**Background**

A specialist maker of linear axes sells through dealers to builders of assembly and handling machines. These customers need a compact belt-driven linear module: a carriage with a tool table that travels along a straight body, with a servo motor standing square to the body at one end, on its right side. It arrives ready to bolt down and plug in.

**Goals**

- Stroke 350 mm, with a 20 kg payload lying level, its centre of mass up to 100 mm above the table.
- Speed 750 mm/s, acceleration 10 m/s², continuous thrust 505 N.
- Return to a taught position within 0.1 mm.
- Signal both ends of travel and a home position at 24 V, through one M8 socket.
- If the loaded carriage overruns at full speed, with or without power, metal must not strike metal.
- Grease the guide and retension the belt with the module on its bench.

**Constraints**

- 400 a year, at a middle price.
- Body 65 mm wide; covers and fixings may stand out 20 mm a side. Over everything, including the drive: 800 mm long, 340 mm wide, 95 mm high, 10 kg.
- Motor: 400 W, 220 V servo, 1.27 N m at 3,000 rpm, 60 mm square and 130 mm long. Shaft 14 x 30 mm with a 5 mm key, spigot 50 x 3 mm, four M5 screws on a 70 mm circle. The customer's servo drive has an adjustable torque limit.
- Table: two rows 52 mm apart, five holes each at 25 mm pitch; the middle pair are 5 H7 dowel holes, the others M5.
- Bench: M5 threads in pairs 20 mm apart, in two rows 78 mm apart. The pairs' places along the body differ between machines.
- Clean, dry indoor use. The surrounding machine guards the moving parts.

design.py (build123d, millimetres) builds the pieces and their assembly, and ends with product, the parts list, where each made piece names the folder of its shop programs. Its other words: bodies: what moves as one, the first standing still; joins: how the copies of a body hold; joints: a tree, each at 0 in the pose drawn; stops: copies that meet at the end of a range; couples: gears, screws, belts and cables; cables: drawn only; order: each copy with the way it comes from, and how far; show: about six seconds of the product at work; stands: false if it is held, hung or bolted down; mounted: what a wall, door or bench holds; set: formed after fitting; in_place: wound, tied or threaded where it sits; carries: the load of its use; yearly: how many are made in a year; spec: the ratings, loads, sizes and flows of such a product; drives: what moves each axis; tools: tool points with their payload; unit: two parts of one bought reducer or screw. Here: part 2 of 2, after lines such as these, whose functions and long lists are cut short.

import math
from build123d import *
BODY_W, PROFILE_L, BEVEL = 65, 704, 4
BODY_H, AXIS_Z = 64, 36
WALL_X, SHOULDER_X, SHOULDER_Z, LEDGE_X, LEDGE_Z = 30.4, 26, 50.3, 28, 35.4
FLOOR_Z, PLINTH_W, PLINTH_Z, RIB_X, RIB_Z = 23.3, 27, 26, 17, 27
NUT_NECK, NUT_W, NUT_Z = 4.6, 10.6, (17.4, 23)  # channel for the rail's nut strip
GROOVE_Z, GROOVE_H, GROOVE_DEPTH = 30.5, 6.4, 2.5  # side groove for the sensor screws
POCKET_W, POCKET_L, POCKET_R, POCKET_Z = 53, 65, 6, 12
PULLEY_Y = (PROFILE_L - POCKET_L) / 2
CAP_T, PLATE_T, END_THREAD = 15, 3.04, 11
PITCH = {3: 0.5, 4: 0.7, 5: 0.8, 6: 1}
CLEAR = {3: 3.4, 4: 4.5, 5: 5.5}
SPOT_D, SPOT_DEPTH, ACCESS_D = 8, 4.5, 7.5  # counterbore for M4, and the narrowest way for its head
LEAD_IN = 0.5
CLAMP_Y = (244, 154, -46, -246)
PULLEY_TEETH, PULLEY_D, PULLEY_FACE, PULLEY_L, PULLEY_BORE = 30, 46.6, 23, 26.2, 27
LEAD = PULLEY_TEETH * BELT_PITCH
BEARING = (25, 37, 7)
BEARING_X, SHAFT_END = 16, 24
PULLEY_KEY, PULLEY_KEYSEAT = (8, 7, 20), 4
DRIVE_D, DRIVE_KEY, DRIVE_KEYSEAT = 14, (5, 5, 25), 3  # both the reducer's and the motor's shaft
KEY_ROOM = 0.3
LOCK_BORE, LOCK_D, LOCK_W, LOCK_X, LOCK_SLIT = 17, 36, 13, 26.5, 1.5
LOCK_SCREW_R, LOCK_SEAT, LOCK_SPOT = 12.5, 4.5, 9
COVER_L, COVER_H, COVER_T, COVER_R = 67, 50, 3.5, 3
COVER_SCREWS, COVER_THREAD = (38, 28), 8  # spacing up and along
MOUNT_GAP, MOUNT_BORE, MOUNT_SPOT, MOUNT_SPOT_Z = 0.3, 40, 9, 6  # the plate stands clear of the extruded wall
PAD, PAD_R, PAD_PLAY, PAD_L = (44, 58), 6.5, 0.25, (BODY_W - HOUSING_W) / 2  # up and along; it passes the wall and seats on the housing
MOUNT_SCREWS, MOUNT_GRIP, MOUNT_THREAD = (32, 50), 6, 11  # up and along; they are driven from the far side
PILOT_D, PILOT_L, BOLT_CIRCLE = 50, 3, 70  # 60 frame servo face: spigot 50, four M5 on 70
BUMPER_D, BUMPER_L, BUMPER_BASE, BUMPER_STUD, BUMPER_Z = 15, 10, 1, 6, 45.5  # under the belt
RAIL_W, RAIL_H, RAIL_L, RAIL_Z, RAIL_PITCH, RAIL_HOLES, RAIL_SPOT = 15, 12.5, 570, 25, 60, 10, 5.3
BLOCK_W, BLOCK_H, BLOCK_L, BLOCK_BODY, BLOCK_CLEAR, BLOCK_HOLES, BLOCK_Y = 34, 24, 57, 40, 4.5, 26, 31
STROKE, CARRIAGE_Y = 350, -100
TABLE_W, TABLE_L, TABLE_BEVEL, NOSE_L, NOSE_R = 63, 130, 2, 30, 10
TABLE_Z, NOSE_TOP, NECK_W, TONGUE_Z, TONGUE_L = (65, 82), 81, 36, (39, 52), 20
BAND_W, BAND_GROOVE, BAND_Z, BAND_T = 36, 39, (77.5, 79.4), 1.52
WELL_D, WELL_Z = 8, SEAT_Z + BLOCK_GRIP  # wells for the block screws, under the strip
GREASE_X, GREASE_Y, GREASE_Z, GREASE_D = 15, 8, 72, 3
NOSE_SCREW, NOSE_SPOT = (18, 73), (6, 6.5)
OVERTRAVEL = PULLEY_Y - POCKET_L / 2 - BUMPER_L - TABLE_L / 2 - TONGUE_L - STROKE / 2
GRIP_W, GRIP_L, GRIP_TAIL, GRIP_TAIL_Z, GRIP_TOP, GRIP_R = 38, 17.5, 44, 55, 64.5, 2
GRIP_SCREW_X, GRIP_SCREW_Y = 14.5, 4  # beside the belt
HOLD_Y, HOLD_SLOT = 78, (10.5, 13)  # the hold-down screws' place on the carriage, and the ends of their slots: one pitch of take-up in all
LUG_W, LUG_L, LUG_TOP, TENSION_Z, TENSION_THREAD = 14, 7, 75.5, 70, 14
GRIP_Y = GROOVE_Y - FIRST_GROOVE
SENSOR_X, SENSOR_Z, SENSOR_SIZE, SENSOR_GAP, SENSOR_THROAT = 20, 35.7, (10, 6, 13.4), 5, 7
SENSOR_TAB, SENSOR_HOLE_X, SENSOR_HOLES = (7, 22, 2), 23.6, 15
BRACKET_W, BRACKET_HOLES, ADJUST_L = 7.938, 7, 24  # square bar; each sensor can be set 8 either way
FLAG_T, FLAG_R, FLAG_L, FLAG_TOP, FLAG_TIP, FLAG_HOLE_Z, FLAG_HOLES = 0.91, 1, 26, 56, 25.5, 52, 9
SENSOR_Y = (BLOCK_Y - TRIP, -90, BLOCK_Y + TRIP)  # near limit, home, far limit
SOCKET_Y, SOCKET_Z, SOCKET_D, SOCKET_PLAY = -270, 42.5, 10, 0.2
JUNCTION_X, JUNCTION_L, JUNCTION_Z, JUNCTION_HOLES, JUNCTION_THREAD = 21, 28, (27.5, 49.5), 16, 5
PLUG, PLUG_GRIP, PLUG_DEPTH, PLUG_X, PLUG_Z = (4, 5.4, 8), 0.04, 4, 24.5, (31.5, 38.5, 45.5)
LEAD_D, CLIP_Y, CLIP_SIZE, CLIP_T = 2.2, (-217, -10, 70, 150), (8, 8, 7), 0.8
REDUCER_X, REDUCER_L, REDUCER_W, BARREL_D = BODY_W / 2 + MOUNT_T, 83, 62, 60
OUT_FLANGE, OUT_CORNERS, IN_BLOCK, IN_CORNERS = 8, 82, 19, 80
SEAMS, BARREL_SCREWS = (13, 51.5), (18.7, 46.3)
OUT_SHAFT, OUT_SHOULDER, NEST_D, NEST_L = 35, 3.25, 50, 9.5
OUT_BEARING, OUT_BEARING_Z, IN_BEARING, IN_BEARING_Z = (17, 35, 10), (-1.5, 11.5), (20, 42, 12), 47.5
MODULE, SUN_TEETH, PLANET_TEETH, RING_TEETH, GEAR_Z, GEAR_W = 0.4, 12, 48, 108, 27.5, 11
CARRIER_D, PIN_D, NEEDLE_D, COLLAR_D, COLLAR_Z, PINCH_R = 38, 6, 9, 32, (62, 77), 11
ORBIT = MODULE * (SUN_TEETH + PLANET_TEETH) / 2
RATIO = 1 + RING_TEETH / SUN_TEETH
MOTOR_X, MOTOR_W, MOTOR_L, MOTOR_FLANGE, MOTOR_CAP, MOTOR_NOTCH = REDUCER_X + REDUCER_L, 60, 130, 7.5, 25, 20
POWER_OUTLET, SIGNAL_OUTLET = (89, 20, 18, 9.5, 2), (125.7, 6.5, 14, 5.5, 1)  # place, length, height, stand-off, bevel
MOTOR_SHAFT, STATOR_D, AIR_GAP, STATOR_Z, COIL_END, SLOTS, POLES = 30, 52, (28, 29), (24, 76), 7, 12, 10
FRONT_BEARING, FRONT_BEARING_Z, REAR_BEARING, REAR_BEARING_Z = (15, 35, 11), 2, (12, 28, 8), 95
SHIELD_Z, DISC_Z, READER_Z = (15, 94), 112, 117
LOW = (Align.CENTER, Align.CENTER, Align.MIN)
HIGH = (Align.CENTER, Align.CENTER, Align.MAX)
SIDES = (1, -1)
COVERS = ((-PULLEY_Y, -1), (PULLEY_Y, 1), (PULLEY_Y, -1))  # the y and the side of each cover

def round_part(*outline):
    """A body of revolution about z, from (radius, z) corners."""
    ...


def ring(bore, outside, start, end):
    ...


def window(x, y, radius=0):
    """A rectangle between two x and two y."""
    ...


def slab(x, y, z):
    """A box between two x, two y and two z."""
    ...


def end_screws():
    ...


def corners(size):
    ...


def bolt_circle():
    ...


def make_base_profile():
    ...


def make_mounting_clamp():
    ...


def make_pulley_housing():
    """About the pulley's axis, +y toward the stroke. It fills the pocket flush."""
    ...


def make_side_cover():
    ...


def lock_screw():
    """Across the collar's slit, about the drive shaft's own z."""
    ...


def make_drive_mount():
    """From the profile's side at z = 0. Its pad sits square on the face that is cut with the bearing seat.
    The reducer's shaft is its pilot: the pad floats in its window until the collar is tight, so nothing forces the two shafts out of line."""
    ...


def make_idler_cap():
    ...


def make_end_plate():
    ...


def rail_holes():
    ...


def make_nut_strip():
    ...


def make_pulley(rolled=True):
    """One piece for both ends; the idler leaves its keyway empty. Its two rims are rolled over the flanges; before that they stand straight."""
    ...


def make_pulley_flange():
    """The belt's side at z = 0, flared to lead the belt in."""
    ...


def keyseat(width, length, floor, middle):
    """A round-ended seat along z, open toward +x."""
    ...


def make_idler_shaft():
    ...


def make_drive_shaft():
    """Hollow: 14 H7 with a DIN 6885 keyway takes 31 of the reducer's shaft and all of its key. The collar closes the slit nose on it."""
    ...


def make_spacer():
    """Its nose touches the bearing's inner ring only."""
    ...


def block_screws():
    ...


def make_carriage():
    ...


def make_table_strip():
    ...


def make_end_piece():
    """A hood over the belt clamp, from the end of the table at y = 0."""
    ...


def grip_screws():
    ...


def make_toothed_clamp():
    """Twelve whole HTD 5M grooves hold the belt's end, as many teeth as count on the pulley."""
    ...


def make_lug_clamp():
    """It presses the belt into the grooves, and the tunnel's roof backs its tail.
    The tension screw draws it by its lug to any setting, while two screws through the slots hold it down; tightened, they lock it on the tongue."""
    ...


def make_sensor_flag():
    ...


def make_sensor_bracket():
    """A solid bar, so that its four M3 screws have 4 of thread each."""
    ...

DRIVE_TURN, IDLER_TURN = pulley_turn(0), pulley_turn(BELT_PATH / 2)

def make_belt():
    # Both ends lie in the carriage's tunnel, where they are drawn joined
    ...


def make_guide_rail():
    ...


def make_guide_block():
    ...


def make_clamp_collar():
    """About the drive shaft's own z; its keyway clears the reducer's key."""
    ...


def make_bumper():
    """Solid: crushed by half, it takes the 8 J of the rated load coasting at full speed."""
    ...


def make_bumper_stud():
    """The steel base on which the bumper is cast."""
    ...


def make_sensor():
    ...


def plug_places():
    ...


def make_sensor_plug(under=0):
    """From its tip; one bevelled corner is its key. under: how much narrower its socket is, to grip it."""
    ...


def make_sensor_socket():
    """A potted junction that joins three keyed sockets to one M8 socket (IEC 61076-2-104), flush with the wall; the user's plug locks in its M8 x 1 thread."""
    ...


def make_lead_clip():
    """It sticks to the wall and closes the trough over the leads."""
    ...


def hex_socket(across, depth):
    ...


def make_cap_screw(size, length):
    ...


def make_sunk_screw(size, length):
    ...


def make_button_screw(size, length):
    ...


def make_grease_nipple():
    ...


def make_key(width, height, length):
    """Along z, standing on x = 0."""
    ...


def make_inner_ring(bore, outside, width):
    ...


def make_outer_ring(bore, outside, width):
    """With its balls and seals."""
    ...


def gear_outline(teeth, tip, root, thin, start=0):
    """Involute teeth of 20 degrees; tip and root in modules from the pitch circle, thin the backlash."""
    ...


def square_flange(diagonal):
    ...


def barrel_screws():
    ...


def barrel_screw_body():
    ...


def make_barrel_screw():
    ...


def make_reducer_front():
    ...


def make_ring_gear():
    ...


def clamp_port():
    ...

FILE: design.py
def make_reducer_back():
    block, nest, r, seat = REDUCER_L - IN_BLOCK, SEAMS[1] - NEST_L, BARREL_D / 2, IN_BEARING[1] / 2
    with BuildPart() as back:
        with BuildSketch(Plane.XY.offset(block)):
            add(square_flange(IN_CORNERS))
        extrude(amount=IN_BLOCK)
        add(round_part((0, nest), (NEST_D / 2, nest), (NEST_D / 2, SEAMS[1]), (r - 0.2, SEAMS[1]), (r, SEAMS[1] + 0.2), (r, block - 1.5), (r - 1, block - 0.5), (r - 1, block), (0, block)))
        pilot, floor = PILOT_D / 2, REDUCER_L - PILOT_L - 0.5
        add(round_part((0, nest), (seat - 2, nest), (seat - 2, IN_BEARING_Z), (seat, IN_BEARING_Z), (seat, floor), (pilot, floor), (pilot, REDUCER_L - LEAD_IN),
                       (pilot + LEAD_IN, REDUCER_L), (0, REDUCER_L)), mode=Mode.SUBTRACT)
        with Locations((0, 0, REDUCER_L)), bolt_circle():
            Hole(2.5, IN_BLOCK)
        with Locations(clamp_port()):  # the key reaches the input clamp here
            CounterBoreHole(3, 4, 4, REDUCER_W / 2)
        with Locations(*barrel_screws()):
            add(barrel_screw_body(), mode=Mode.SUBTRACT)
    return back.part


def make_port_plug():
    with BuildPart() as plug:
        Cylinder(4, 4, align=HIGH)
        add(hex_socket(4, 2.5), mode=Mode.SUBTRACT)
    return plug.part


OUT_KEY_Z = 2.5 + DRIVE_KEY[2] / 2 - OUT_SHAFT


def make_planet_carrier():
    """One with the output shaft."""
    r, journal, web = DRIVE_D / 2 - 0.01, OUT_BEARING[0] / 2, OUT_BEARING_Z[1] + OUT_BEARING[2]
    with BuildPart() as carrier:
        add(round_part((0, -OUT_SHAFT), (r - LEAD_IN, -OUT_SHAFT), (r, LEAD_IN - OUT_SHAFT), (r, -OUT_SHOULDER), (journal, -OUT_SHOULDER), (journal, web),
                       (journal + 2, web), (journal + 2, SEAMS[0] + NEST_L + 0.5), (CARRIER_D / 2, SEAMS[0] + NEST_L + 0.5), (CARRIER_D / 2, GEAR_Z - 0.1), (0, GEAR_Z - 0.1)))
        with BuildSketch(Plane.XY.offset(GEAR_Z - 0.1)):
            with PolarLocations(ORBIT, 3):
                Circle(PIN_D / 2)
            with PolarLocations(CARRIER_D / 2 - 3.5, 3, 60):
                Circle(3)
        extrude(amount=GEAR_W + 0.2)
        add(ring(10, CARRIER_D, GEAR_Z + GEAR_W + 0.1, GEAR_Z + GEAR_W + 3))
        add(keyseat(DRIVE_KEY[0], DRIVE_KEY[2], DRIVE_D / 2 - DRIVE_KEYSEAT, OUT_KEY_Z), rotation=(0, 0, 180), mode=Mode.SUBTRACT)
    return carrier.part


def make_needle_cage():
    with BuildPart() as cage:
        add(ring(PIN_D, NEEDLE_D - 0.04, 0, GEAR_W))
    return cage.part


def make_planet():
    with BuildPart() as planet:
        with BuildSketch():
            Polygon(*gear_outline(PLANET_TEETH, 0.9, 1.25, 0.04, 0.5), align=None)
            Circle(NEEDLE_D / 2, mode=Mode.SUBTRACT)
        extrude(amount=GEAR_W)
    return planet.part


def pinch_screw():
    """Across the slit of the input clamp."""
    return Plane(origin=(-PINCH_R, -5, sum(COLLAR_Z) / 2), z_dir=(0, -1, 0))


def make_sun():
    """One with the slit hub that clamps the motor's shaft."""
    journal, shoulder, floor = IN_BEARING[0] / 2, IN_BEARING_Z + IN_BEARING[2], REDUCER_L - MOTOR_SHAFT - 1
    neck = GEAR_Z + GEAR_W + 0.5
    with BuildPart() as sun:
        with BuildSketch(Plane.XY.offset(GEAR_Z + 0.3)):
            Polygon(*gear_outline(SUN_TEETH, 1, 1.25, 0.04), align=None)
        extrude(amount=GEAR_W)
        add(round_part((0, neck - 0.2), (3.5, neck - 0.2), (3.5, IN_BEARING_Z - 4), (journal, IN_BEARING_Z - 2), (journal, shoulder), (journal + 2.5, shoulder), (journal + 2.5, COLLAR_Z[0]),
                       (COLLAR_D / 2, COLLAR_Z[0]), (COLLAR_D / 2, COLLAR_Z[1]), (DRIVE_D / 2 + LEAD_IN, COLLAR_Z[1]), (DRIVE_D / 2, COLLAR_Z[1] - LEAD_IN), (DRIVE_D / 2, floor), (0, floor)))
        add(slab((0, DRIVE_D / 2 + DRIVE_KEY[1] - DRIVE_KEYSEAT + KEY_ROOM), (-DRIVE_KEY[0] / 2, DRIVE_KEY[0] / 2), (floor, COLLAR_Z[1])), mode=Mode.SUBTRACT)
        add(slab((-COLLAR_D, 0), (-0.6, 0.6), (shoulder + 1, COLLAR_Z[1])), mode=Mode.SUBTRACT)
        with Locations(pinch_screw()):
            Cylinder(ACCESS_D / 2, COLLAR_D / 2, align=LOW, mode=Mode.SUBTRACT)
            Hole(2, COLLAR_D / 2)
            Hole(CLEAR[4] / 2, 5)
    return sun.part


# Bought: the motor, about z from its flange

def motor_section():
    with BuildSketch() as section:
        Rectangle(MOTOR_W, MOTOR_W)
        for a in SIDES:
            for b in SIDES:
                add(window((a * MOTOR_NOTCH, a * MOTOR_W), (b * MOTOR_NOTCH, b * MOTOR_W)), mode=Mode.SUBTRACT)
        chamfer(section.vertices().filter_by(lambda v: max(abs(v.X), abs(v.Y)) > MOTOR_W / 2 - 0.1), 1)
        chamfer(section.vertices().filter_by(lambda v: max(abs(v.X), abs(v.Y)) < MOTOR_NOTCH + 0.1), 1.8)
    return section.sketch


def lead_way(outlet):
    return Plane(origin=(0, -MOTOR_W / 2, outlet[0]), z_dir=(0, -1, 0))


def make_motor_frame():
    length, pilot, seat = MOTOR_L - MOTOR_CAP, PILOT_D / 2 - 0.01, FRONT_BEARING[1] / 2
    with BuildPart() as frame:
        with BuildSketch():
            add(motor_section())
        extrude(amount=length)
        chamfer(frame.edges().group_by(Axis.Z)[-1], 0.4)
        with BuildSketch() as flange:
            Rectangle(MOTOR_W, MOTOR_W)
            chamfer(flange.vertices(), 1)
        extrude(amount=MOTOR_FLANGE)
        add(round_part((0, -PILOT_L), (pilot - LEAD_IN, -PILOT_L), (pilot, LEAD_IN - PILOT_L), (pilot, 0), (0, 0)))
        neck = FRONT_BEARING[0] / 2 + 0.3
        add(round_part((0, -PILOT_L), (neck, -PILOT_L), (neck, FRONT_BEARING_Z - 1), (seat - 2, FRONT_BEARING_Z - 1), (seat - 2, FRONT_BEARING_Z), (seat, FRONT_BEARING_Z),
                       (seat, SHIELD_Z[0]), (STATOR_D / 2, SHIELD_Z[0]), (STATOR_D / 2, length), (0, length)), mode=Mode.SUBTRACT)
        with Locations((0, 0, MOTOR_FLANGE)), bolt_circle():
            Hole(CLEAR[5] / 2, MOTOR_FLANGE)
        with Locations(lead_way(POWER_OUTLET)):
            Hole(3.5, 6)
    return frame.part


def make_motor_shield():
    seat, back, end = REAR_BEARING[1] / 2, REAR_BEARING_Z + REAR_BEARING[2], MOTOR_L - MOTOR_CAP
    with BuildPart() as shield:
        add(round_part((seat, SHIELD_Z[1]), (STATOR_D / 2, SHIELD_Z[1]), (STATOR_D / 2, end), (seat - 2, end), (seat - 2, back), (seat, back)))
        with Locations((0, 0, end)), PolarLocations(19, 3):  # posts of the encoder's board
            Cylinder(2, READER_Z - end, align=LOW)
    return shield.part


def make_motor_cap():
    with BuildPart() as cap:
        with BuildSketch(Plane.XY.offset(MOTOR_L - MOTOR_CAP)):
            add(motor_section())
        extrude(amount=MOTOR_CAP)
        chamfer(cap.edges().group_by(Axis.Z)[0] + cap.edges().group_by(Axis.Z)[-1], 0.4)
        add(ring(0, STATOR_D + 2, MOTOR_L - MOTOR_CAP, MOTOR_L - 1.8), mode=Mode.SUBTRACT)
        with Locations(lead_way(SIGNAL_OUTLET)):
            Hole(1.5, 5)
    return cap.part


def make_outlet(outlet, ways):
    """A keyed socket on the motor's side, with its pins."""
    _, length, height, out, bevel = outlet
    with BuildPart() as socket:
        with BuildSketch() as shell:
            Rectangle(height, length)
            chamfer(shell.vertices(), bevel)
        extrude(amount=out)
        with BuildSketch(Plane.XY.offset(out)) as mouth:
            Rectangle(height - 2 * bevel, length - 2 * bevel)
            chamfer(mouth.vertices().group_by(Axis.X)[-1], bevel)
            with GridLocations((height - 2 * bevel) / (ways / 2 + 1), length / 3, ways // 2, 2):
                Circle(bevel * 0.4, mode=Mode.SUBTRACT)
        extrude(amount=2 - out, mode=Mode.SUBTRACT)
    return socket.part


def coil_slots():
    with BuildSketch() as slots:
        with PolarLocations(AIR_GAP[1] / 2 + 1.2, SLOTS):
            Polygon((0, -2), (7, -3.8), (7, 3.8), (0, 2), align=None)
    return slots.sketch


def make_stator():
    with BuildPart() as stator:
        with BuildSketch(Plane.XY.offset(STATOR_Z[0])):
            Circle(STATOR_D / 2)
            Circle(AIR_GAP[1] / 2, mode=Mode.SUBTRACT)
            add(coil_slots(), mode=Mode.SUBTRACT)
        extrude(amount=STATOR_Z[1] - STATOR_Z[0])
    return stator.part


def make_winding():
    with BuildPart() as winding:
        for z in (STATOR_Z[0] - COIL_END, STATOR_Z[1]):
            add(ring(AIR_GAP[1] + 2, STATOR_D - 5, z, z + COIL_END))
        with BuildSketch(Plane.XY.offset(STATOR_Z[0])):
            add(coil_slots())
        extrude(amount=STATOR_Z[1] - STATOR_Z[0])
    return winding.part


MOTOR_KEY, MOTOR_KEY_Z = (*DRIVE_KEY[:2], 20), 12 - MOTOR_SHAFT


def make_rotor():
    r, front, rear, core = DRIVE_D / 2, FRONT_BEARING[0] / 2, REAR_BEARING[0] / 2, AIR_GAP[0] / 2 - 3
    shoulder = FRONT_BEARING_Z + FRONT_BEARING[2]
    with BuildPart() as rotor:
        add(round_part((0, -MOTOR_SHAFT), (r - LEAD_IN, -MOTOR_SHAFT), (r, LEAD_IN - MOTOR_SHAFT), (r, -PILOT_L - 1), (front, -PILOT_L - 1), (front, shoulder), (front + 2, shoulder),
                       (front + 2, STATOR_Z[0]), (core, STATOR_Z[0]), (core, STATOR_Z[1]), (rear + 2, STATOR_Z[1]), (rear + 2, REAR_BEARING_Z), (rear, REAR_BEARING_Z),
                       (rear, DISC_Z - 4), (4, DISC_Z - 4), (4, DISC_Z + 1), (0, DISC_Z + 1)))
        add(keyseat(MOTOR_KEY[0], MOTOR_KEY[2], r - DRIVE_KEYSEAT, MOTOR_KEY_Z), mode=Mode.SUBTRACT)
    return rotor.part


def make_magnets():
    with BuildPart() as magnets:
        add(ring(AIR_GAP[0] - 6, AIR_GAP[0], *STATOR_Z))
        with Locations((0, 0, STATOR_Z[0])), PolarLocations(AIR_GAP[0] / 2, POLES):
            Box(4, 1, STATOR_Z[1] - STATOR_Z[0], align=LOW, mode=Mode.SUBTRACT)
    return magnets.part


def make_encoder_disc():
    with BuildPart() as disc:
        add(ring(8, 14, DISC_Z - 4, DISC_Z))
        add(ring(8, 30, DISC_Z, DISC_Z + 1))
    return disc.part


def make_encoder_board():
    with BuildPart() as board:
        add(ring(0, 44, READER_Z, READER_Z + 1.6))
        add(slab((-15, -9), (-4, 4), (DISC_Z + 2, READER_Z)))  # optical reader
        add(slab((4, 14), (-5, 5), (READER_Z, READER_Z + 3)))  # interpolator and line driver
        add(slab((-4, 4), (-10, -5), (READER_Z, READER_Z + 5)))  # header
    return board.part


# Places

def on_axis(x, y=-PULLEY_Y, turn=0, side=1):
    """A piece's z along a pulley's axis, pointing to that side."""
    return Pos(x, y, AXIS_Z) * Rot(0, 90 * side, 0) * Rot(0, 0, turn)


def pointing(way, *at):
    return Plane(origin=at, z_dir=way).location


SHAFTS = [(-PULLEY_Y, DRIVE_TURN), (PULLEY_Y, IDLER_TURN)]
BEARING_PLACES = [on_axis(side * BEARING_X, y, 0, side) for y, _ in SHAFTS for side in SIDES]
COVER_PLACES = [on_axis(side * BODY_W / 2, y, 0, side) for y, side in COVERS]
MOUNT_PLACE, REDUCER, MOTOR = on_axis(BODY_W / 2), on_axis(REDUCER_X), on_axis(MOTOR_X)
DRIVE, CARRIER = on_axis(0, *SHAFTS[0]), REDUCER * Rot(0, 0, DRIVE_TURN)
SPIN = Rot(0, 0, RATIO * DRIVE_TURN)
PINS = [CARRIER * Rot(0, 0, a) * Pos(ORBIT, 0, GEAR_Z) for a in (0, 120, 240)]
CARRIAGE = Pos(0, CARRIAGE_Y, 0)
ENDS = [CARRIAGE * Rot(0, 0, 180), CARRIAGE]  # toward the drive, toward the idler
HOUSINGS = [Pos(0, -PULLEY_Y, AXIS_Z), Pos(0, PULLEY_Y, AXIS_Z) * Rot(0, 0, 180)]
BUMPERS = [place * pointing((0, 1, 0), 0, POCKET_L / 2, BUMPER_Z - AXIS_Z) for place in HOUSINGS]
PLATE_PLACE = Pos(0, -PROFILE_L / 2, 0) * Rot(90, 0, 0)
CAP_PLACE = Rot(0, 0, 180) * PLATE_PLACE
JUNCTION, BACKWARD = Pos(0, SOCKET_Y, 0), Rot(180, 0, 0)


def grid(size, z):
    return [Pos(x, y, z) for x, y in corners(size)]


def bolts(z):
    return [Rot(0, 0, a) * Pos(BOLT_CIRCLE / 2, 0, z) for a in range(45, 360, 90)]


if __name__ == "__main__":
    clamp, housing, cover, pulley, flange, spacer = make_mounting_clamp(), make_pulley_housing(), make_side_cover(), make_pulley(), make_pulley_flange(), make_spacer()
    hood, toothed, lug, bracket = make_end_piece(), make_toothed_clamp(), make_lug_clamp(), make_sensor_bracket()
    block, bumper, stud, nipple = make_guide_block(), make_bumper(), make_bumper_stud(), make_grease_nipple()
    sensor, plug, clip = make_sensor(), make_sensor_plug(), make_lead_clip()
    inner, outer, out_inner, out_outer = make_inner_ring(*BEARING), make_outer_ring(*BEARING), make_inner_ring(*OUT_BEARING), make_outer_ring(*OUT_BEARING)
    planet, cage, barrel_screw, button, button4x10 = make_planet(), make_needle_cage(), make_barrel_screw(), make_button_screw(3, 6), make_button_screw(4, 10)
    m3x30, m4x14, m4x16, m4x20, m5x12, m5x16, m5x20 = (make_cap_screw(*size) for size in ((3, 30), (4, 14), (4, 16), (4, 20), (5, 12), (5, 16), (5, 20)))
    sunk3x12, sunk4x12, sunk4x16 = (make_sunk_screw(*size) for size in ((3, 12), (4, 12), (4, 16)))
    assembly = Compound(children=[
        Location() * make_base_profile(),  # Base profile-1
        *[Pos(side * BODY_W / 2, y, 0) * Rot(0, 0, 90 - 90 * side) * clamp for side in SIDES for y in CLAMP_Y],  # Mounting clamp
        *[place * housing for place in HOUSINGS],  # Pulley housing
        *[place * cover for place in COVER_PLACES],  # Side cover
        *[place * hole * sunk4x16 for place in COVER_PLACES for hole in grid(COVER_SCREWS, COVER_T)],  # Cover screw
        MOUNT_PLACE * make_drive_mount(),  # Drive mount-1
        *[MOUNT_PLACE * hole * BACKWARD * m4x16 for hole in grid(MOUNT_SCREWS, -PAD_L - MOUNT_GRIP)],  # Mount screw
        CAP_PLACE * make_idler_cap(),  # Idler cap-1
        *[CAP_PLACE * Pos(x, z, CAP_T - SPOT_DEPTH) * m4x20 for x, z in end_screws()],  # Cap screw
        PLATE_PLACE * make_end_plate(),  # End plate-1
        *[PLATE_PLACE * Pos(x, z, PLATE_T) * sunk4x12 for x, z in end_screws()],  # Plate screw
        *[place * bumper for place in BUMPERS],  # Bumper
        *[place * stud for place in BUMPERS],  # Bumper stud
        Pos(0, 0, NUT_Z[1]) * make_nut_strip(),  # Nut strip-1
        Pos(0, 0, RAIL_Z) * make_guide_rail(),  # Guide rail-1
        *[Pos(0, y, RAIL_Z + RAIL_H - RAIL_SPOT) * m4x14 for y in rail_holes()],  # Rail screw
        *[on_axis(0, y, turn) * pulley for y, turn in SHAFTS],  # Pulley
        *[on_axis(side * PULLEY_FACE / 2, y, 0, side) * flange for y, _ in SHAFTS for side in SIDES],  # Pulley flange
        DRIVE * make_drive_shaft(),  # Drive shaft-1
        DRIVE * make_clamp_collar(),  # Clamp collar-1
        DRIVE * lock_screw().location * m5x16,  # Collar screw-1
        on_axis(0, *SHAFTS[1]) * make_idler_shaft(),  # Idler shaft-1
        DRIVE * Pos(PULLEY_BORE / 2 - PULLEY_KEYSEAT, 0, 0) * make_key(*PULLEY_KEY),  # Pulley key-1
        *[on_axis(side * PULLEY_L / 2, y, 0, side) * spacer for y, _ in SHAFTS for side in SIDES],  # Spacer
        *[place * inner for place in BEARING_PLACES],  # Bearing inner ring
        *[place * outer for place in BEARING_PLACES],  # Bearing outer ring
        Pos(0, 0, AXIS_Z) * make_belt(),  # Belt-1
        CARRIAGE * make_carriage(),  # Carriage-1
        *[end * Pos(0, BLOCK_Y, RAIL_Z) * block for end in ENDS],  # Guide block
        *[CARRIAGE * Pos(x, y, WELL_Z) * button4x10 for x, y in block_screws()],  # Block screw
        *[end * pointing((1, 0, 0), TABLE_W / 2, GREASE_Y, GREASE_Z) * nipple for end in ENDS],  # Grease nipple
        CARRIAGE * Pos(0, 0, BAND_Z[0]) * make_table_strip(),  # Table strip-1
        *[end * Pos(0, GRIP_Y, 0) * toothed for end in ENDS],  # Toothed clamp
        *[end * Pos(0, GRIP_Y, 0) * lug for end in ENDS],  # Lug clamp
        *[end * Pos(x, GRIP_Y + y, GRIP_TOP) * sunk3x12 for end in ENDS for x, y in grip_screws()],  # Belt screw
        *[end * Pos(side * GRIP_SCREW_X, HOLD_Y, GRIP_TOP) * m4x20 for end in ENDS for side in SIDES],  # Hold-down screw
        *[end * pointing((0, 1, 0), 0, GRIP_Y + LUG_L, TENSION_Z) * m5x20 for end in ENDS],  # Tension screw
        *[end * Pos(0, TABLE_L / 2, 0) * hood for end in ENDS],  # End piece
        *[end * pointing((0, 1, 0), side * NOSE_SCREW[0], TABLE_L / 2 + NOSE_L - NOSE_SPOT[1], NOSE_SCREW[1]) * m3x30 for end in ENDS for side in SIDES],  # End piece screw
        CARRIAGE * Pos(0, BLOCK_Y, 0) * make_sensor_flag(),  # Sensor flag-1
        *[CARRIAGE * pointing((1, 0, 0), NECK_W / 2 + FLAG_T, BLOCK_Y + k * FLAG_HOLES / 2, FLAG_HOLE_Z) * button for k in SIDES],  # Flag screw
        *[Pos(0, y, 0) * bracket for y in SENSOR_Y],  # Sensor bracket
        *[Pos(SENSOR_X, y, SENSOR_Z) * sensor for y in SENSOR_Y],  # Sensor
        *[Pos(SENSOR_HOLE_X, y + k * SENSOR_HOLES / 2, SENSOR_Z + SENSOR_TAB[2]) * button for y in SENSOR_Y for k in SIDES],  # Sensor screw
        *[pointing((1, 0, 0), BODY_W / 2 - GROOVE_DEPTH, y + k * BRACKET_HOLES / 2, GROOVE_Z) * button for y in SENSOR_Y for k in SIDES],  # Bracket screw
        JUNCTION * make_sensor_socket(),  # Sensor socket-1
        *[JUNCTION * pointing((1, 0, 0), BODY_W / 2 - GROOVE_DEPTH, k * JUNCTION_HOLES / 2, GROOVE_Z) * button for k in SIDES],  # Socket screw
        *[JUNCTION * place * plug for place in plug_places()],  # Sensor plug
        *[Pos(0, y, 0) * clip for y in CLIP_Y],  # Lead clip
        REDUCER * make_reducer_front(),  # Reducer front-1
        REDUCER * make_ring_gear(),  # Ring gear-1
        REDUCER * make_reducer_back(),  # Reducer back-1
        *[REDUCER * place * barrel_screw for place in barrel_screws()],  # Barrel screw
        REDUCER * clamp_port().location * make_port_plug(),  # Port plug-1
        CARRIER * make_planet_carrier(),  # Planet carrier-1
        CARRIER * Rot(0, 0, 180) * Pos(DRIVE_D / 2 - DRIVE_KEYSEAT, 0, OUT_KEY_Z) * make_key(*DRIVE_KEY),  # Output key-1
        *[REDUCER * Pos(0, 0, z) * out_inner for z in OUT_BEARING_Z],  # Output inner ring
        *[REDUCER * Pos(0, 0, z) * out_outer for z in OUT_BEARING_Z],  # Output outer ring
        *[place * cage for place in PINS],  # Needle cage
        *[place * Rot(0, 0, -DRIVE_TURN * RING_TEETH / PLANET_TEETH) * planet for place in PINS],  # Planet
        REDUCER * SPIN * make_sun(),  # Sun-1
        REDUCER * SPIN * pinch_screw().location * make_cap_screw(4, 12),  # Pinch screw-1
        REDUCER * Pos(0, 0, IN_BEARING_Z) * make_inner_ring(*IN_BEARING),  # Input inner ring-1
        REDUCER * Pos(0, 0, IN_BEARING_Z) * make_outer_ring(*IN_BEARING),  # Input outer ring-1
        *[MOUNT_PLACE * hole * BACKWARD * m5x12 for hole in bolts(MOUNT_SPOT_Z)],  # Reducer screw
        MOTOR * make_motor_frame(),  # Motor frame-1
        MOTOR * make_stator(),  # Stator-1
        MOTOR * make_winding(),  # Winding-1
        MOTOR * make_motor_shield(),  # Motor shield-1
        MOTOR * make_encoder_board(),  # Encoder board-1
        MOTOR * make_motor_cap(),  # Motor cap-1
        MOTOR * Pos(0, -MOTOR_W / 2, POWER_OUTLET[0]) * Rot(90, 0, 0) * make_outlet(POWER_OUTLET, 4),  # Power socket-1
        MOTOR * Pos(0, -MOTOR_W / 2, SIGNAL_OUTLET[0]) * Rot(90, 0, 0) * make_outlet(SIGNAL_OUTLET, 6),  # Encoder socket-1
        MOTOR * SPIN * make_rotor(),  # Rotor-1
        MOTOR * SPIN * make_magnets(),  # Rotor magnets-1
        MOTOR * SPIN * make_encoder_disc(),  # Encoder disc-1
        MOTOR * SPIN * Pos(DRIVE_D / 2 - DRIVE_KEYSEAT, 0, MOTOR_KEY_Z) * make_key(*MOTOR_KEY),  # Motor key-1
        MOTOR * Pos(0, 0, FRONT_BEARING_Z) * make_inner_ring(*FRONT_BEARING),  # Front inner ring-1
        MOTOR * Pos(0, 0, FRONT_BEARING_Z) * make_outer_ring(*FRONT_BEARING),  # Front outer ring-1
        MOTOR * Pos(0, 0, REAR_BEARING_Z) * make_inner_ring(*REAR_BEARING),  # Rear inner ring-1
        MOTOR * Pos(0, 0, REAR_BEARING_Z) * make_outer_ring(*REAR_BEARING),  # Rear outer ring-1
        *[MOTOR * hole * m5x16 for hole in bolts(MOTOR_FLANGE)],  # Motor screw
    ])


def copies(name, *numbers):
    return [f"{name}-{n}" for n in numbers]


def run(name, first, last):
    return copies(name, *range(first, last + 1))


def put(names, way=None, travel=30):
    names = [names] if isinstance(names, str) else names
    return {"put": names, "from": list(way), "travel": travel} if way else {"put": names}


def made(folder, material="aluminium 6061-T6", finish="#f2f3f5 anodised aluminium"):
    return {"folder": folder, "material": material, "finish": finish}


def part_of(unit, material, finish, grams):
    return {"bought": unit, "material": material, "finish": finish, "grams": grams}


def thread(size, start, end, male=False, pitch=None):
    return {"male": male, "d": size, "pitch": pitch or PITCH[size], "from": list(start), "to": list(end)}


UP, RIGHT, LEFT, FAR, NEAR = (0, 0, 1), (1, 0, 0), (-1, 0, 0), (0, 1, 0), (0, -1, 0)
GEARBOX = "planetary reducer, 60 frame, 10:1, 14 mm shafts"
SERVO = "AC servo motor 220 V 400 W, 60 frame, 3000 rpm, 17-bit encoder"
BUMPER = "stud bumper 15 x 10, polyurethane 92 Shore A, M4 x 6"
COLLAR = "one-piece clamp collar 17 x 36 x 13 with keyway"
GUIDE = "linear ball guide, size 15, rail 570 with two low blocks"
WHITE, GREY = "#f2f3f5 anodised aluminium", "#8e8e8e paint"
GEARBOX_CASE = ["Reducer front-1", "Ring gear-1", "Reducer back-1", "Port plug-1", *run("Barrel screw", 1, 8), *run("Output outer ring", 1, 2), "Input outer ring-1"]
GEARBOX_OUT = ["Planet carrier-1", "Output key-1", *run("Output inner ring", 1, 2), *run("Needle cage", 1, 3)]
GEARBOX_IN = ["Sun-1", "Pinch screw-1", "Input inner ring-1"]
SERVO_CASE = ["Motor frame-1", "Stator-1", "Winding-1", "Motor shield-1", "Encoder board-1", "Motor cap-1", "Power socket-1", "Encoder socket-1", "Front outer ring-1", "Rear outer ring-1"]
SERVO_ROTOR = ["Rotor-1", "Rotor magnets-1", "Encoder disc-1", "Motor key-1", "Front inner ring-1", "Rear inner ring-1"]
SHAFT_NAMES = ("Drive shaft-1", "Idler shaft-1")
TRAVEL = [-STROKE / 2 - OVERTRAVEL - CARRIAGE_Y, STROKE / 2 + OVERTRAVEL - CARRIAGE_Y]


def turning(n):
    """What turns with pulley n."""
    pair = (2 * n - 1, 2 * n)
    return [f"Pulley-{n}", SHAFT_NAMES[n - 1], *copies("Pulley flange", *pair), *copies("Spacer", *pair), *copies("Bearing inner ring", *pair)]


def housing_steps(n, shaft, inward):
    """The pulley goes into the seated housing hot, and its shaft at once through the wall; the bearings are pressed on from both sides."""
    right, left = 2 * n - 1, 2 * n
    return [
        {"group": f"housing {n}", "steps": [put(f"Pulley housing-{n}"), put([f"Bumper-{n}", f"Bumper stud-{n}"], inward)]},
        put(f"@housing {n}", UP, 70),
        {"group": f"pulley {n}", "steps": [put(f"Pulley-{n}"), put(f"Pulley flange-{right}", RIGHT, 10), put(f"Pulley flange-{left}", LEFT, 10)]},
        put(f"@pulley {n}", UP, 60), put(shaft, LEFT, 80), put(f"Spacer-{right}", RIGHT), put(f"Spacer-{left}", LEFT),
        put([f"Bearing inner ring-{right}", f"Bearing outer ring-{right}"], RIGHT), put([f"Bearing inner ring-{left}", f"Bearing outer ring-{left}"], LEFT)]


def sensor_steps(n):
    pair = (2 * n - 1, 2 * n)
    return [
        {"group": f"sensor {n}", "steps": [put(f"Sensor bracket-{n}"), put(f"Sensor-{n}", UP), put(copies("Sensor screw", *pair), UP)]},
        {"put": [f"@sensor {n}"], "path": [[-14, 0, 0], [0, 0, 45]]},
        put(copies("Bracket screw", *pair), RIGHT)]


def belt_end_steps(n, outward):
    """The tension screw draws the clamp in; its hold-down screws stay snug until the belt is at its stretch."""
    pair = (2 * n - 1, 2 * n)
    return [put(f"Lug clamp-{n}", outward, 50), put(copies("Belt screw", *pair), UP), put(f"Tension screw-{n}", outward), put(copies("Hold-down screw", *pair), UP)]

def sensor_lead(n):
    """Down from the sensor, along the trough behind the rib, under brackets and clips, and up to its plug."""
    y, lane, along = SENSOR_Y[n], LEDGE_X - 1.3 - n * (LEAD_D + 0.2), list(NEAR)
    low, plug = FLOOR_Z + LEAD_D / 2 + 0.1, SOCKET_Y + JUNCTION_L / 2 - PLUG_DEPTH + PLUG[2]
    way = [([28.5, y - SENSOR_SIZE[1] / 2, SENSOR_Z + 4], along), ([27.7, y - 16, SENSOR_Z + 3.2], [-0.15, -1, -0.15]), ([lane - 0.6, y - 33, 31.5], [0, -1, -0.55]), ([lane, y - 53, low], along),
           ([lane, plug + 31, low], along), ([PLUG_X, plug, PLUG_Z[n]], along)]
    return {"d": LEAD_D, "finish": "black rubber", "through": [["frame", at, to] for at, to in way]}


def in_motor(y, z, up=0):
    return [MOTOR_X + z, y - PULLEY_Y, AXIS_Z + up]


product = {
    "name": "Belt-driven linear module, 65 wide, 350 stroke",
    "yearly": 400,
    "pieces": {
        "Base profile": made("base_profile", "aluminium 6063-T6"),
        "Mounting clamp": made("mounting_clamp", "aluminium 6063-T6"),
        "Pulley housing": made("pulley_housing"),
        "Side cover": made("side_cover"),
        "Drive mount": made("drive_mount"),
        "Idler cap": made("idler_cap"),
        "End plate": made("end_plate", "aluminium 5052-H32"),
        "Nut strip": made("nut_strip", "mild steel S235", "zinc steel"),
        "Pulley": {**made("pulley", finish="anodised aluminium"), "set": True},
        "Pulley flange": made("pulley_flange", finish="anodised aluminium"),
        "Drive shaft": made("drive_shaft", "steel C45", "blackened steel"),
        "Idler shaft": made("idler_shaft", "steel C45", "blackened steel"),
        "Spacer": made("spacer", finish="aluminium"),
        "Carriage": made("carriage", "aluminium 6063-T6"),
        "Table strip": made("table_strip", "aluminium 5052-H32"),
        "End piece": made("end_piece"),
        "Toothed clamp": made("toothed_clamp", finish="black anodised aluminium"),
        "Lug clamp": made("lug_clamp", "aluminium 7075-T6", "black anodised aluminium"),
        "Sensor flag": made("sensor_flag", "steel DC01", "zinc steel"),
        "Sensor bracket": made("sensor_bracket", "mild steel S235", "zinc steel"),
        "Belt": part_of("timing belt HTD 5M, 22 wide, open length, polyurethane with steel cords, 2100 N working tension", "TPU", "#73ab73 rubber", 135),
        "Guide rail": part_of(GUIDE, "bearing steel 100Cr6", "steel", 710),
        "Guide block": {**part_of(GUIDE, "bearing steel 100Cr6", "steel", 150),
                        "threads": [thread(4, hole.position, hole.position - Vector(0, 0, 6.5)) for hole in grid((BLOCK_HOLES, BLOCK_HOLES), BLOCK_H)]},
        "Bumper": part_of(BUMPER, "TPU", "yellow rubber", 2),
        "Bumper stud": {**part_of(BUMPER, "cold-heading steel C10C", "zinc steel", 2), "threads": [thread(4, (0, 0, 0), (0, 0, -BUMPER_STUD), True)]},
        "Clamp collar": {**part_of(COLLAR, "steel C45", "blackened steel", 70),
                         "threads": [thread(5, lock_screw().from_local_coords((0, 0, -LOCK_SEAT - LOCK_SLIT / 2)), lock_screw().from_local_coords((0, 0, -LOCK_SEAT - LOCK_SCREW_R)))]},
        "Sensor": part_of("slot photo sensor, 5 mm gap, 5-24 V 15 mA, NPN, with lead", "PBT-GF30", "black plastic", 8),
        "Sensor socket": {**part_of("sensor junction, three keyed 3-way sockets to a flush 6-way M8 socket, 30 V 1.5 A", "PBT-GF30", "black plastic", 9),
                          "threads": [thread(3, (LEDGE_X, y, GROOVE_Z), (LEDGE_X - JUNCTION_THREAD, y, GROOVE_Z)) for y in (-JUNCTION_HOLES / 2, JUNCTION_HOLES / 2)]},
        "Sensor plug": part_of("keyed 3-way crimp plug, 30 V 1 A", "PA6", "white plastic", 0.3),
        "Lead clip": part_of("self-adhesive cable clip 8 x 8", "PA6", "black plastic", 0.2),
        "Grease nipple": {**part_of("flush grease nipple M6", "steel C45", "zinc steel", 1), "threads": [thread(6, (0, 0, 0), (0, 0, -6), True)]},
        "Pulley key": part_of("parallel key DIN 6885 A 8 x 7 x 20", "steel C45", "steel", 8),
        "Bearing inner ring": {"bought": "BEARING 6805"},
        "Bearing outer ring": {"bought": "BEARING 6805"},
        # All screws but those that set the sensors and the belt go in with medium threadlocker, as do the bumpers.
        "Cover screw": {"bought": "ISO10642 M4x16"},
        "Plate screw": {"bought": "ISO10642 M4x12"},
        "Belt screw": {"bought": "ISO10642 M3x12"},
        "Mount screw": {"bought": "ISO4762 M4x16"},
        "Cap screw": {"bought": "ISO4762 M4x20"},
        "Rail screw": {"bought": "ISO4762 M4x14"},
        "Block screw": {"bought": "ISO7380 M4x10"},
        "Hold-down screw": {"bought": "ISO4762 M4x20"},
        "Collar screw": {"bought": "ISO4762 M5x16"},
        "Tension screw": {"bought": "ISO4762 M5x20"},
        "End piece screw": {"bought": "ISO4762 M3x30"},
        "Reducer screw": {"bought": "ISO4762 M5x12"},
        "Motor screw": {"bought": "ISO4762 M5x16", "finish": "zinc steel"},
        "Flag screw": {"bought": "ISO7380 M3x6"},
        "Sensor screw": {"bought": "ISO7380 M3x6"},
        "Bracket screw": {"bought": "ISO7380 M3x6"},
        "Socket screw": {"bought": "ISO7380 M3x6"},
        "Reducer front": {**part_of(GEARBOX, "aluminium 6061-T6", WHITE, 110),
                          "threads": [thread(5, hole.position, hole.position + Vector(0, 0, OUT_FLANGE)) for hole in bolts(0)]},
        "Ring gear": part_of(GEARBOX, "alloy steel 42CrMo4", "#f2f3f5 paint", 325),
        "Reducer back": {**part_of(GEARBOX, "aluminium 6061-T6", WHITE, 170),
                         "threads": [thread(5, hole.position, hole.position - Vector(0, 0, IN_BLOCK)) for hole in bolts(REDUCER_L)]},
        "Barrel screw": part_of(GEARBOX, "stainless steel 304", "stainless steel", 1),
        "Port plug": part_of(GEARBOX, "aluminium 6061-T6", "aluminium", 0.5),
        "Planet carrier": part_of(GEARBOX, "alloy steel 42CrMo4", "steel", 155),
        "Output key": part_of(GEARBOX, "steel C45", "steel", 5),
        "Output inner ring": part_of(GEARBOX, "bearing steel 100Cr6", "steel", 13),
        "Output outer ring": part_of(GEARBOX, "bearing steel 100Cr6", "steel", 26),
        "Needle cage": part_of(GEARBOX, "bearing steel 100Cr6", "brass", 2),
        "Planet": part_of(GEARBOX, "case-hardening steel 16MnCr5", "blackened steel", 19),
        "Sun": {**part_of(GEARBOX, "case-hardening steel 16MnCr5", "steel", 100),
                "threads": [thread(4, pinch_screw().from_local_coords((0, 0, -5.6)), pinch_screw().from_local_coords((0, 0, -14)))]},
        "Pinch screw": {**part_of(GEARBOX, "alloy steel 42CrMo4", "blackened steel", 2), "threads": [thread(4, (0, 0, 0), (0, 0, -12), True)]},
        "Input inner ring": part_of(GEARBOX, "bearing steel 100Cr6", "steel", 23),
        "Input outer ring": part_of(GEARBOX, "bearing steel 100Cr6", "steel", 46),
        "Motor frame": part_of(SERVO, "aluminium A380", GREY, 375),
        "Stator": part_of(SERVO, "steel DC01", "steel", 400),
        "Winding": part_of(SERVO, "copper", "copper", 235),
        "Motor shield": part_of(SERVO, "aluminium A380", "aluminium", 50),
        "Encoder board": part_of(SERVO, "FR4", "green plastic", 10),
        "Motor cap": part_of(SERVO, "aluminium A380", GREY, 70),
        "Power socket": part_of(SERVO, "PBT-GF30 V0", "#8e8e8e plastic", 6),
        "Encoder socket": part_of(SERVO, "PBT-GF30 V0", "#8e8e8e plastic", 2),
        "Rotor": part_of(SERVO, "steel C45", "steel", 290),
        "Rotor magnets": part_of(SERVO, "sintered steel", "nickel", 85),
        "Encoder disc": part_of(SERVO, "aluminium 6061-T6", "chrome", 4),
        "Motor key": part_of(SERVO, "steel C45", "steel", 4),
        "Front inner ring": part_of(SERVO, "bearing steel 100Cr6", "steel", 15),
        "Front outer ring": part_of(SERVO, "bearing steel 100Cr6", "steel", 30),
        "Rear inner ring": part_of(SERVO, "bearing steel 100Cr6", "steel", 7),
        "Rear outer ring": part_of(SERVO, "bearing steel 100Cr6", "steel", 15),
    },
    "bodies": {
        "frame": ["Base profile-1"],
        "carriage": ["Carriage-1", "Table strip-1", "Sensor flag-1", *run("Block screw", 1, 8), *run("Belt screw", 1, 4), *run("Hold-down screw", 1, 4), *run("End piece screw", 1, 4),
                     *[f"{name}-{n}" for name in ("Guide block", "Grease nipple", "Toothed clamp", "Lug clamp", "Tension screw", "End piece", "Flag screw") for n in (1, 2)]],
        "drive pulley": [*turning(1), "Pulley key-1", "Clamp collar-1", "Collar screw-1", *GEARBOX_OUT],
        "idler": turning(2),
        "rotor": SERVO_ROTOR + GEARBOX_IN,
        **{f"planet {n}": [f"Planet-{n}"] for n in (1, 2, 3)},
    },
    "joins": [
        *[[f"Pulley-{(n + 1) // 2}", f"Pulley flange-{n}", "stake"] for n in (1, 2, 3, 4)],
        *[[f"Bearing inner ring-{n}", SHAFT_NAMES[(n - 1) // 2], "press"] for n in (1, 2, 3, 4)],
        *[[f"Pulley-{n}", shaft, "press"] for n, shaft in enumerate(SHAFT_NAMES, 1)],
        ["Clamp collar-1", "Drive shaft-1", "clamp"],
        ["Drive shaft-1", "Planet carrier-1", "clamp"],
        ["Sun-1", "Rotor-1", "clamp"],
        *[[plug, "Sensor socket-1", "press"] for plug in run("Sensor plug", 1, 3)],
        *[[clip, "Base profile-1", "glue"] for clip in run("Lead clip", 1, len(CLIP_Y))],
    ],
    "joints": [
        {"name": "travel", "type": "slide", "on": "frame", "moves": "carriage", "at": [0, CARRIAGE_Y, RAIL_Z + RAIL_H], "axis": list(FAR), "range": TRAVEL},
        {"name": "drive pulley", "type": "hinge", "on": "frame", "moves": "drive pulley", "at": [0, -PULLEY_Y, AXIS_Z], "axis": list(LEFT)},
        {"name": "idler", "type": "hinge", "on": "frame", "moves": "idler", "at": [0, PULLEY_Y, AXIS_Z], "axis": list(LEFT)},
        {"name": "rotor", "type": "hinge", "on": "frame", "moves": "rotor", "at": in_motor(0, 0), "axis": list(LEFT)},
        *[{"name": f"planet {n}", "type": "hinge", "on": "drive pulley", "moves": f"planet {n}", "at": list(pin.position), "axis": list(LEFT)} for n, pin in enumerate(PINS, 1)],
    ],
    "stops": [{"joint": "travel", "at": at, "between": ["Carriage-1", f"Bumper-{n}"]} for n, at in enumerate(TRAVEL, 1)],
    # The motor drives sun, planets, carrier, pulley, belt and carriage in that order; the couples count back from the carriage
    "couples": [
        {"follows": "drive pulley", "drive": "travel", "ratio": 360 / LEAD, "between": ["Pulley-1", "Toothed clamp-1"], "belt": "Belt-1"},
        {"follows": "idler", "drive": "travel", "ratio": 360 / LEAD, "between": ["Pulley-2", "Toothed clamp-2"], "belt": "Belt-1"},
        {"follows": "rotor", "drive": "drive pulley", "ratio": RATIO, "between": ["Sun-1", "Planet carrier-1"], "unit": True},
        *[{"follows": f"planet {n}", "drive": "rotor", "ratio": -RING_TEETH / PLANET_TEETH / RATIO, "between": [f"Planet-{n}", "Sun-1"], "unit": True} for n in (1, 2, 3)],
    ],
    # 1.27 N m rated and 3.8 peak, times 10, at 95%, on a pitch radius of 23.87; 3000 rpm at 15 a turn.
    # The peak is what motor and reducer can give, not a rating of the belt: the servo drive's torque limit is set to 600 N. 20 kg at 10 m/s2 ask about 300 N.
    # At the motor's end the short span takes 95% of the thrust, so at that limit its 700 N of pretension falls to 130 N or rises to 1270 N.
    # With the rotor, 28 kg move: from 750 mm/s, 600 N and 2 ms stop them in 15 mm, and the bumper lies 15.5 behind the limit.
    "drives": [{"joint": "travel", "by": ["Stator-1", "Rotor-1"], "rated": 505, "peak": 1510, "speed": 750, "brake": False}],
    "tools": [{"on": "Carriage-1", "at": [0, CARRIAGE_Y, TABLE_Z[1]], "payload_kg": 20}],
    "carries": [{"on": ["Carriage-1"], "newtons": 200}],
    # The servo drive, its 24 V supply and the safety relay stand in a cabinet of their own; their cables plug into the three sockets.
    # Motor rail: 220 V three-phase from the drive, 2.6 A rated and 7.8 A peak; power socket, with 0.75 mm2 leads to the winding (U, V, W) and to the rear shield (earth).
    # Encoder rail: 5 V, 0.15 A from the drive; encoder socket (5 V, 0 V, data pair, spare, screen), lead to the encoder's board.
    # Sensor rail: 24 V, 45 mA; sensor socket (24 V, 0 V, near limit, home, far limit, screen), whose junction feeds one plug and three-core lead for each sensor.
    # The limits conduct while lit, so a broken lead stops the drive. The stop button, at the cabinet, drops the drive's contactor. There is no brake and no fan.
    # Breaker and overload protection are the cabinet's. The module is for level use, and its open belt is guarded by the machine that it goes into.
    "cables": [
        *[sensor_lead(n) for n in range(3)],
        *[{"d": 1.6, "finish": f"{colour} plastic", "through": [["frame", in_motor(-20, STATOR_Z[1] + COIL_END - 1, up), list(RIGHT)], ["frame", in_motor(-MOTOR_W / 2, POWER_OUTLET[0] - 1, up), list(NEAR)]]}
          for colour, up in (("red", 1.8), ("white", 0), ("blue", -1.8))],
        {"d": 1.6, "finish": "green and yellow plastic", "through": [["frame", in_motor(-MOTOR_W / 2, POWER_OUTLET[0] + 1), list(FAR)], ["frame", in_motor(-17, SHIELD_Z[1]), [1, 1, 0]]]},
        {"d": 2, "finish": "black rubber", "through": [["frame", in_motor(-10, READER_Z + 3.5), list(NEAR)], ["frame", in_motor(-MOTOR_W / 2, SIGNAL_OUTLET[0]), list(NEAR)]]},
    ],
    "order": [
        put("Base profile-1"),
        *[step for n in (1, 2, 3) for step in sensor_steps(n)],
        {"put": ["Sensor socket-1"], "path": [[-14, 0, 0], [0, 0, 45]]}, put(run("Socket screw", 1, 2), RIGHT),
        *[{"put": [plug], "path": [[0, 8, 0], [-14, 0, 0], [0, 0, 45]]} for plug in run("Sensor plug", 1, 3)],
        {"put": run("Lead clip", 1, len(CLIP_Y)), "path": [[-14, 0, 0], [0, 0, 45]]},
        put("Nut strip-1", FAR, PROFILE_L),
        # the rail is pressed against the seat's datum flank while its screws are tightened
        put("Guide rail-1", UP, 60),
        put(run("Rail screw", 1, RAIL_HOLES), UP, 60),
        # two snug screws hold each block against the shoulder; the others go in, and all are tightened, on the rail
        # the blocks keep their transport arbors until the rail pushes them out
        {"group": "carriage", "steps": [
            put("Carriage-1"), put(run("Guide block", 1, 2), (0, 0, -1)), put(copies("Block screw", 1, 4, 5, 8), UP, 45), put("Grease nipple-1", LEFT), put("Grease nipple-2", RIGHT),
            put("Sensor flag-1", RIGHT), put(run("Flag screw", 1, 2), RIGHT)]},
        put("@carriage", FAR, 560), put(copies("Block screw", 2, 3, 6, 7), UP, 45), put("Table strip-1", FAR, 170),
        {"group": "keyed shaft", "steps": [put("Drive shaft-1"), put("Pulley key-1", (0, math.sin(math.radians(DRIVE_TURN)), -math.cos(math.radians(DRIVE_TURN))), 15)]},
        *housing_steps(1, "@keyed shaft", FAR),
        *housing_steps(2, "Idler shaft-1", NEAR),
        put("Side cover-3", LEFT), put("Side cover-2", RIGHT), put(run("Cover screw", 9, 12), LEFT), put(run("Cover screw", 5, 8), RIGHT),
        put("Toothed clamp-1", NEAR, 50), put("Toothed clamp-2", FAR, 50),
        {"put": ["Belt-1"], "in_place": "threaded"},
        *belt_end_steps(1, NEAR),
        *belt_end_steps(2, FAR),
        put("End piece-1", NEAR), put(run("End piece screw", 1, 2), NEAR, 40), put("End piece-2", FAR), put(run("End piece screw", 3, 4), FAR, 40),
        # with the belt taut, the reducer slides into the drive shaft, which is pushed up to its shoulder; the collar is tightened through its port, and the mount's screws last
        {"group": "collar", "steps": [put("Clamp collar-1"), put("Collar screw-1", (DRIVE * lock_screw().location).z_axis.direction)]},
        put("@collar", RIGHT),
        {"group": "reducer", "steps": [put(GEARBOX_CASE + GEARBOX_OUT + GEARBOX_IN + run("Planet", 1, 3)), put("Drive mount-1", LEFT, 45), put(run("Reducer screw", 1, 4), LEFT)]},
        put("@reducer", RIGHT, 50), put(run("Mount screw", 1, 4), LEFT, 75),
        put("Side cover-1", LEFT), put(run("Cover screw", 1, 4), LEFT),
        put("Idler cap-1", FAR), put(run("Cap screw", 1, 4), FAR), put("End plate-1", NEAR), put(run("Plate screw", 1, 4), NEAR),
        # the reducer comes with its pinch screw loose; it is tightened through the port once the motor is on, and the plug put back
        put(SERVO_CASE + SERVO_ROTOR, RIGHT, 45), put(run("Motor screw", 1, 4), RIGHT, 145),
        put(run("Mounting clamp", 1, 4), RIGHT, 15), put(run("Mounting clamp", 5, 8), LEFT, 15),
    ],
    "show": [
        {"move": {"travel": STROKE / 2 - CARRIAGE_Y}, "seconds": 1.5},
        {"move": {"travel": -STROKE / 2 - CARRIAGE_Y}, "seconds": 1.8},
        {"move": {"travel": STROKE / 4 - CARRIAGE_Y}, "seconds": 1.4},
        {"move": {"travel": 0}, "seconds": 1.3},
    ],
    "stands": False,
    "mounted": ["Base profile-1", *run("Mounting clamp", 1, 8)],
    "spec": {
        "size": [303.5, 726, TABLE_Z[1]],
        "grams": 8500,
        "volts": 220, "watts": 400,
        "mates": [["Drive mount-1", "PCD 70"]],
        "loads": [{"on": "Carriage-1", "newtons": 505, "way": list(FAR)}],
    },
}
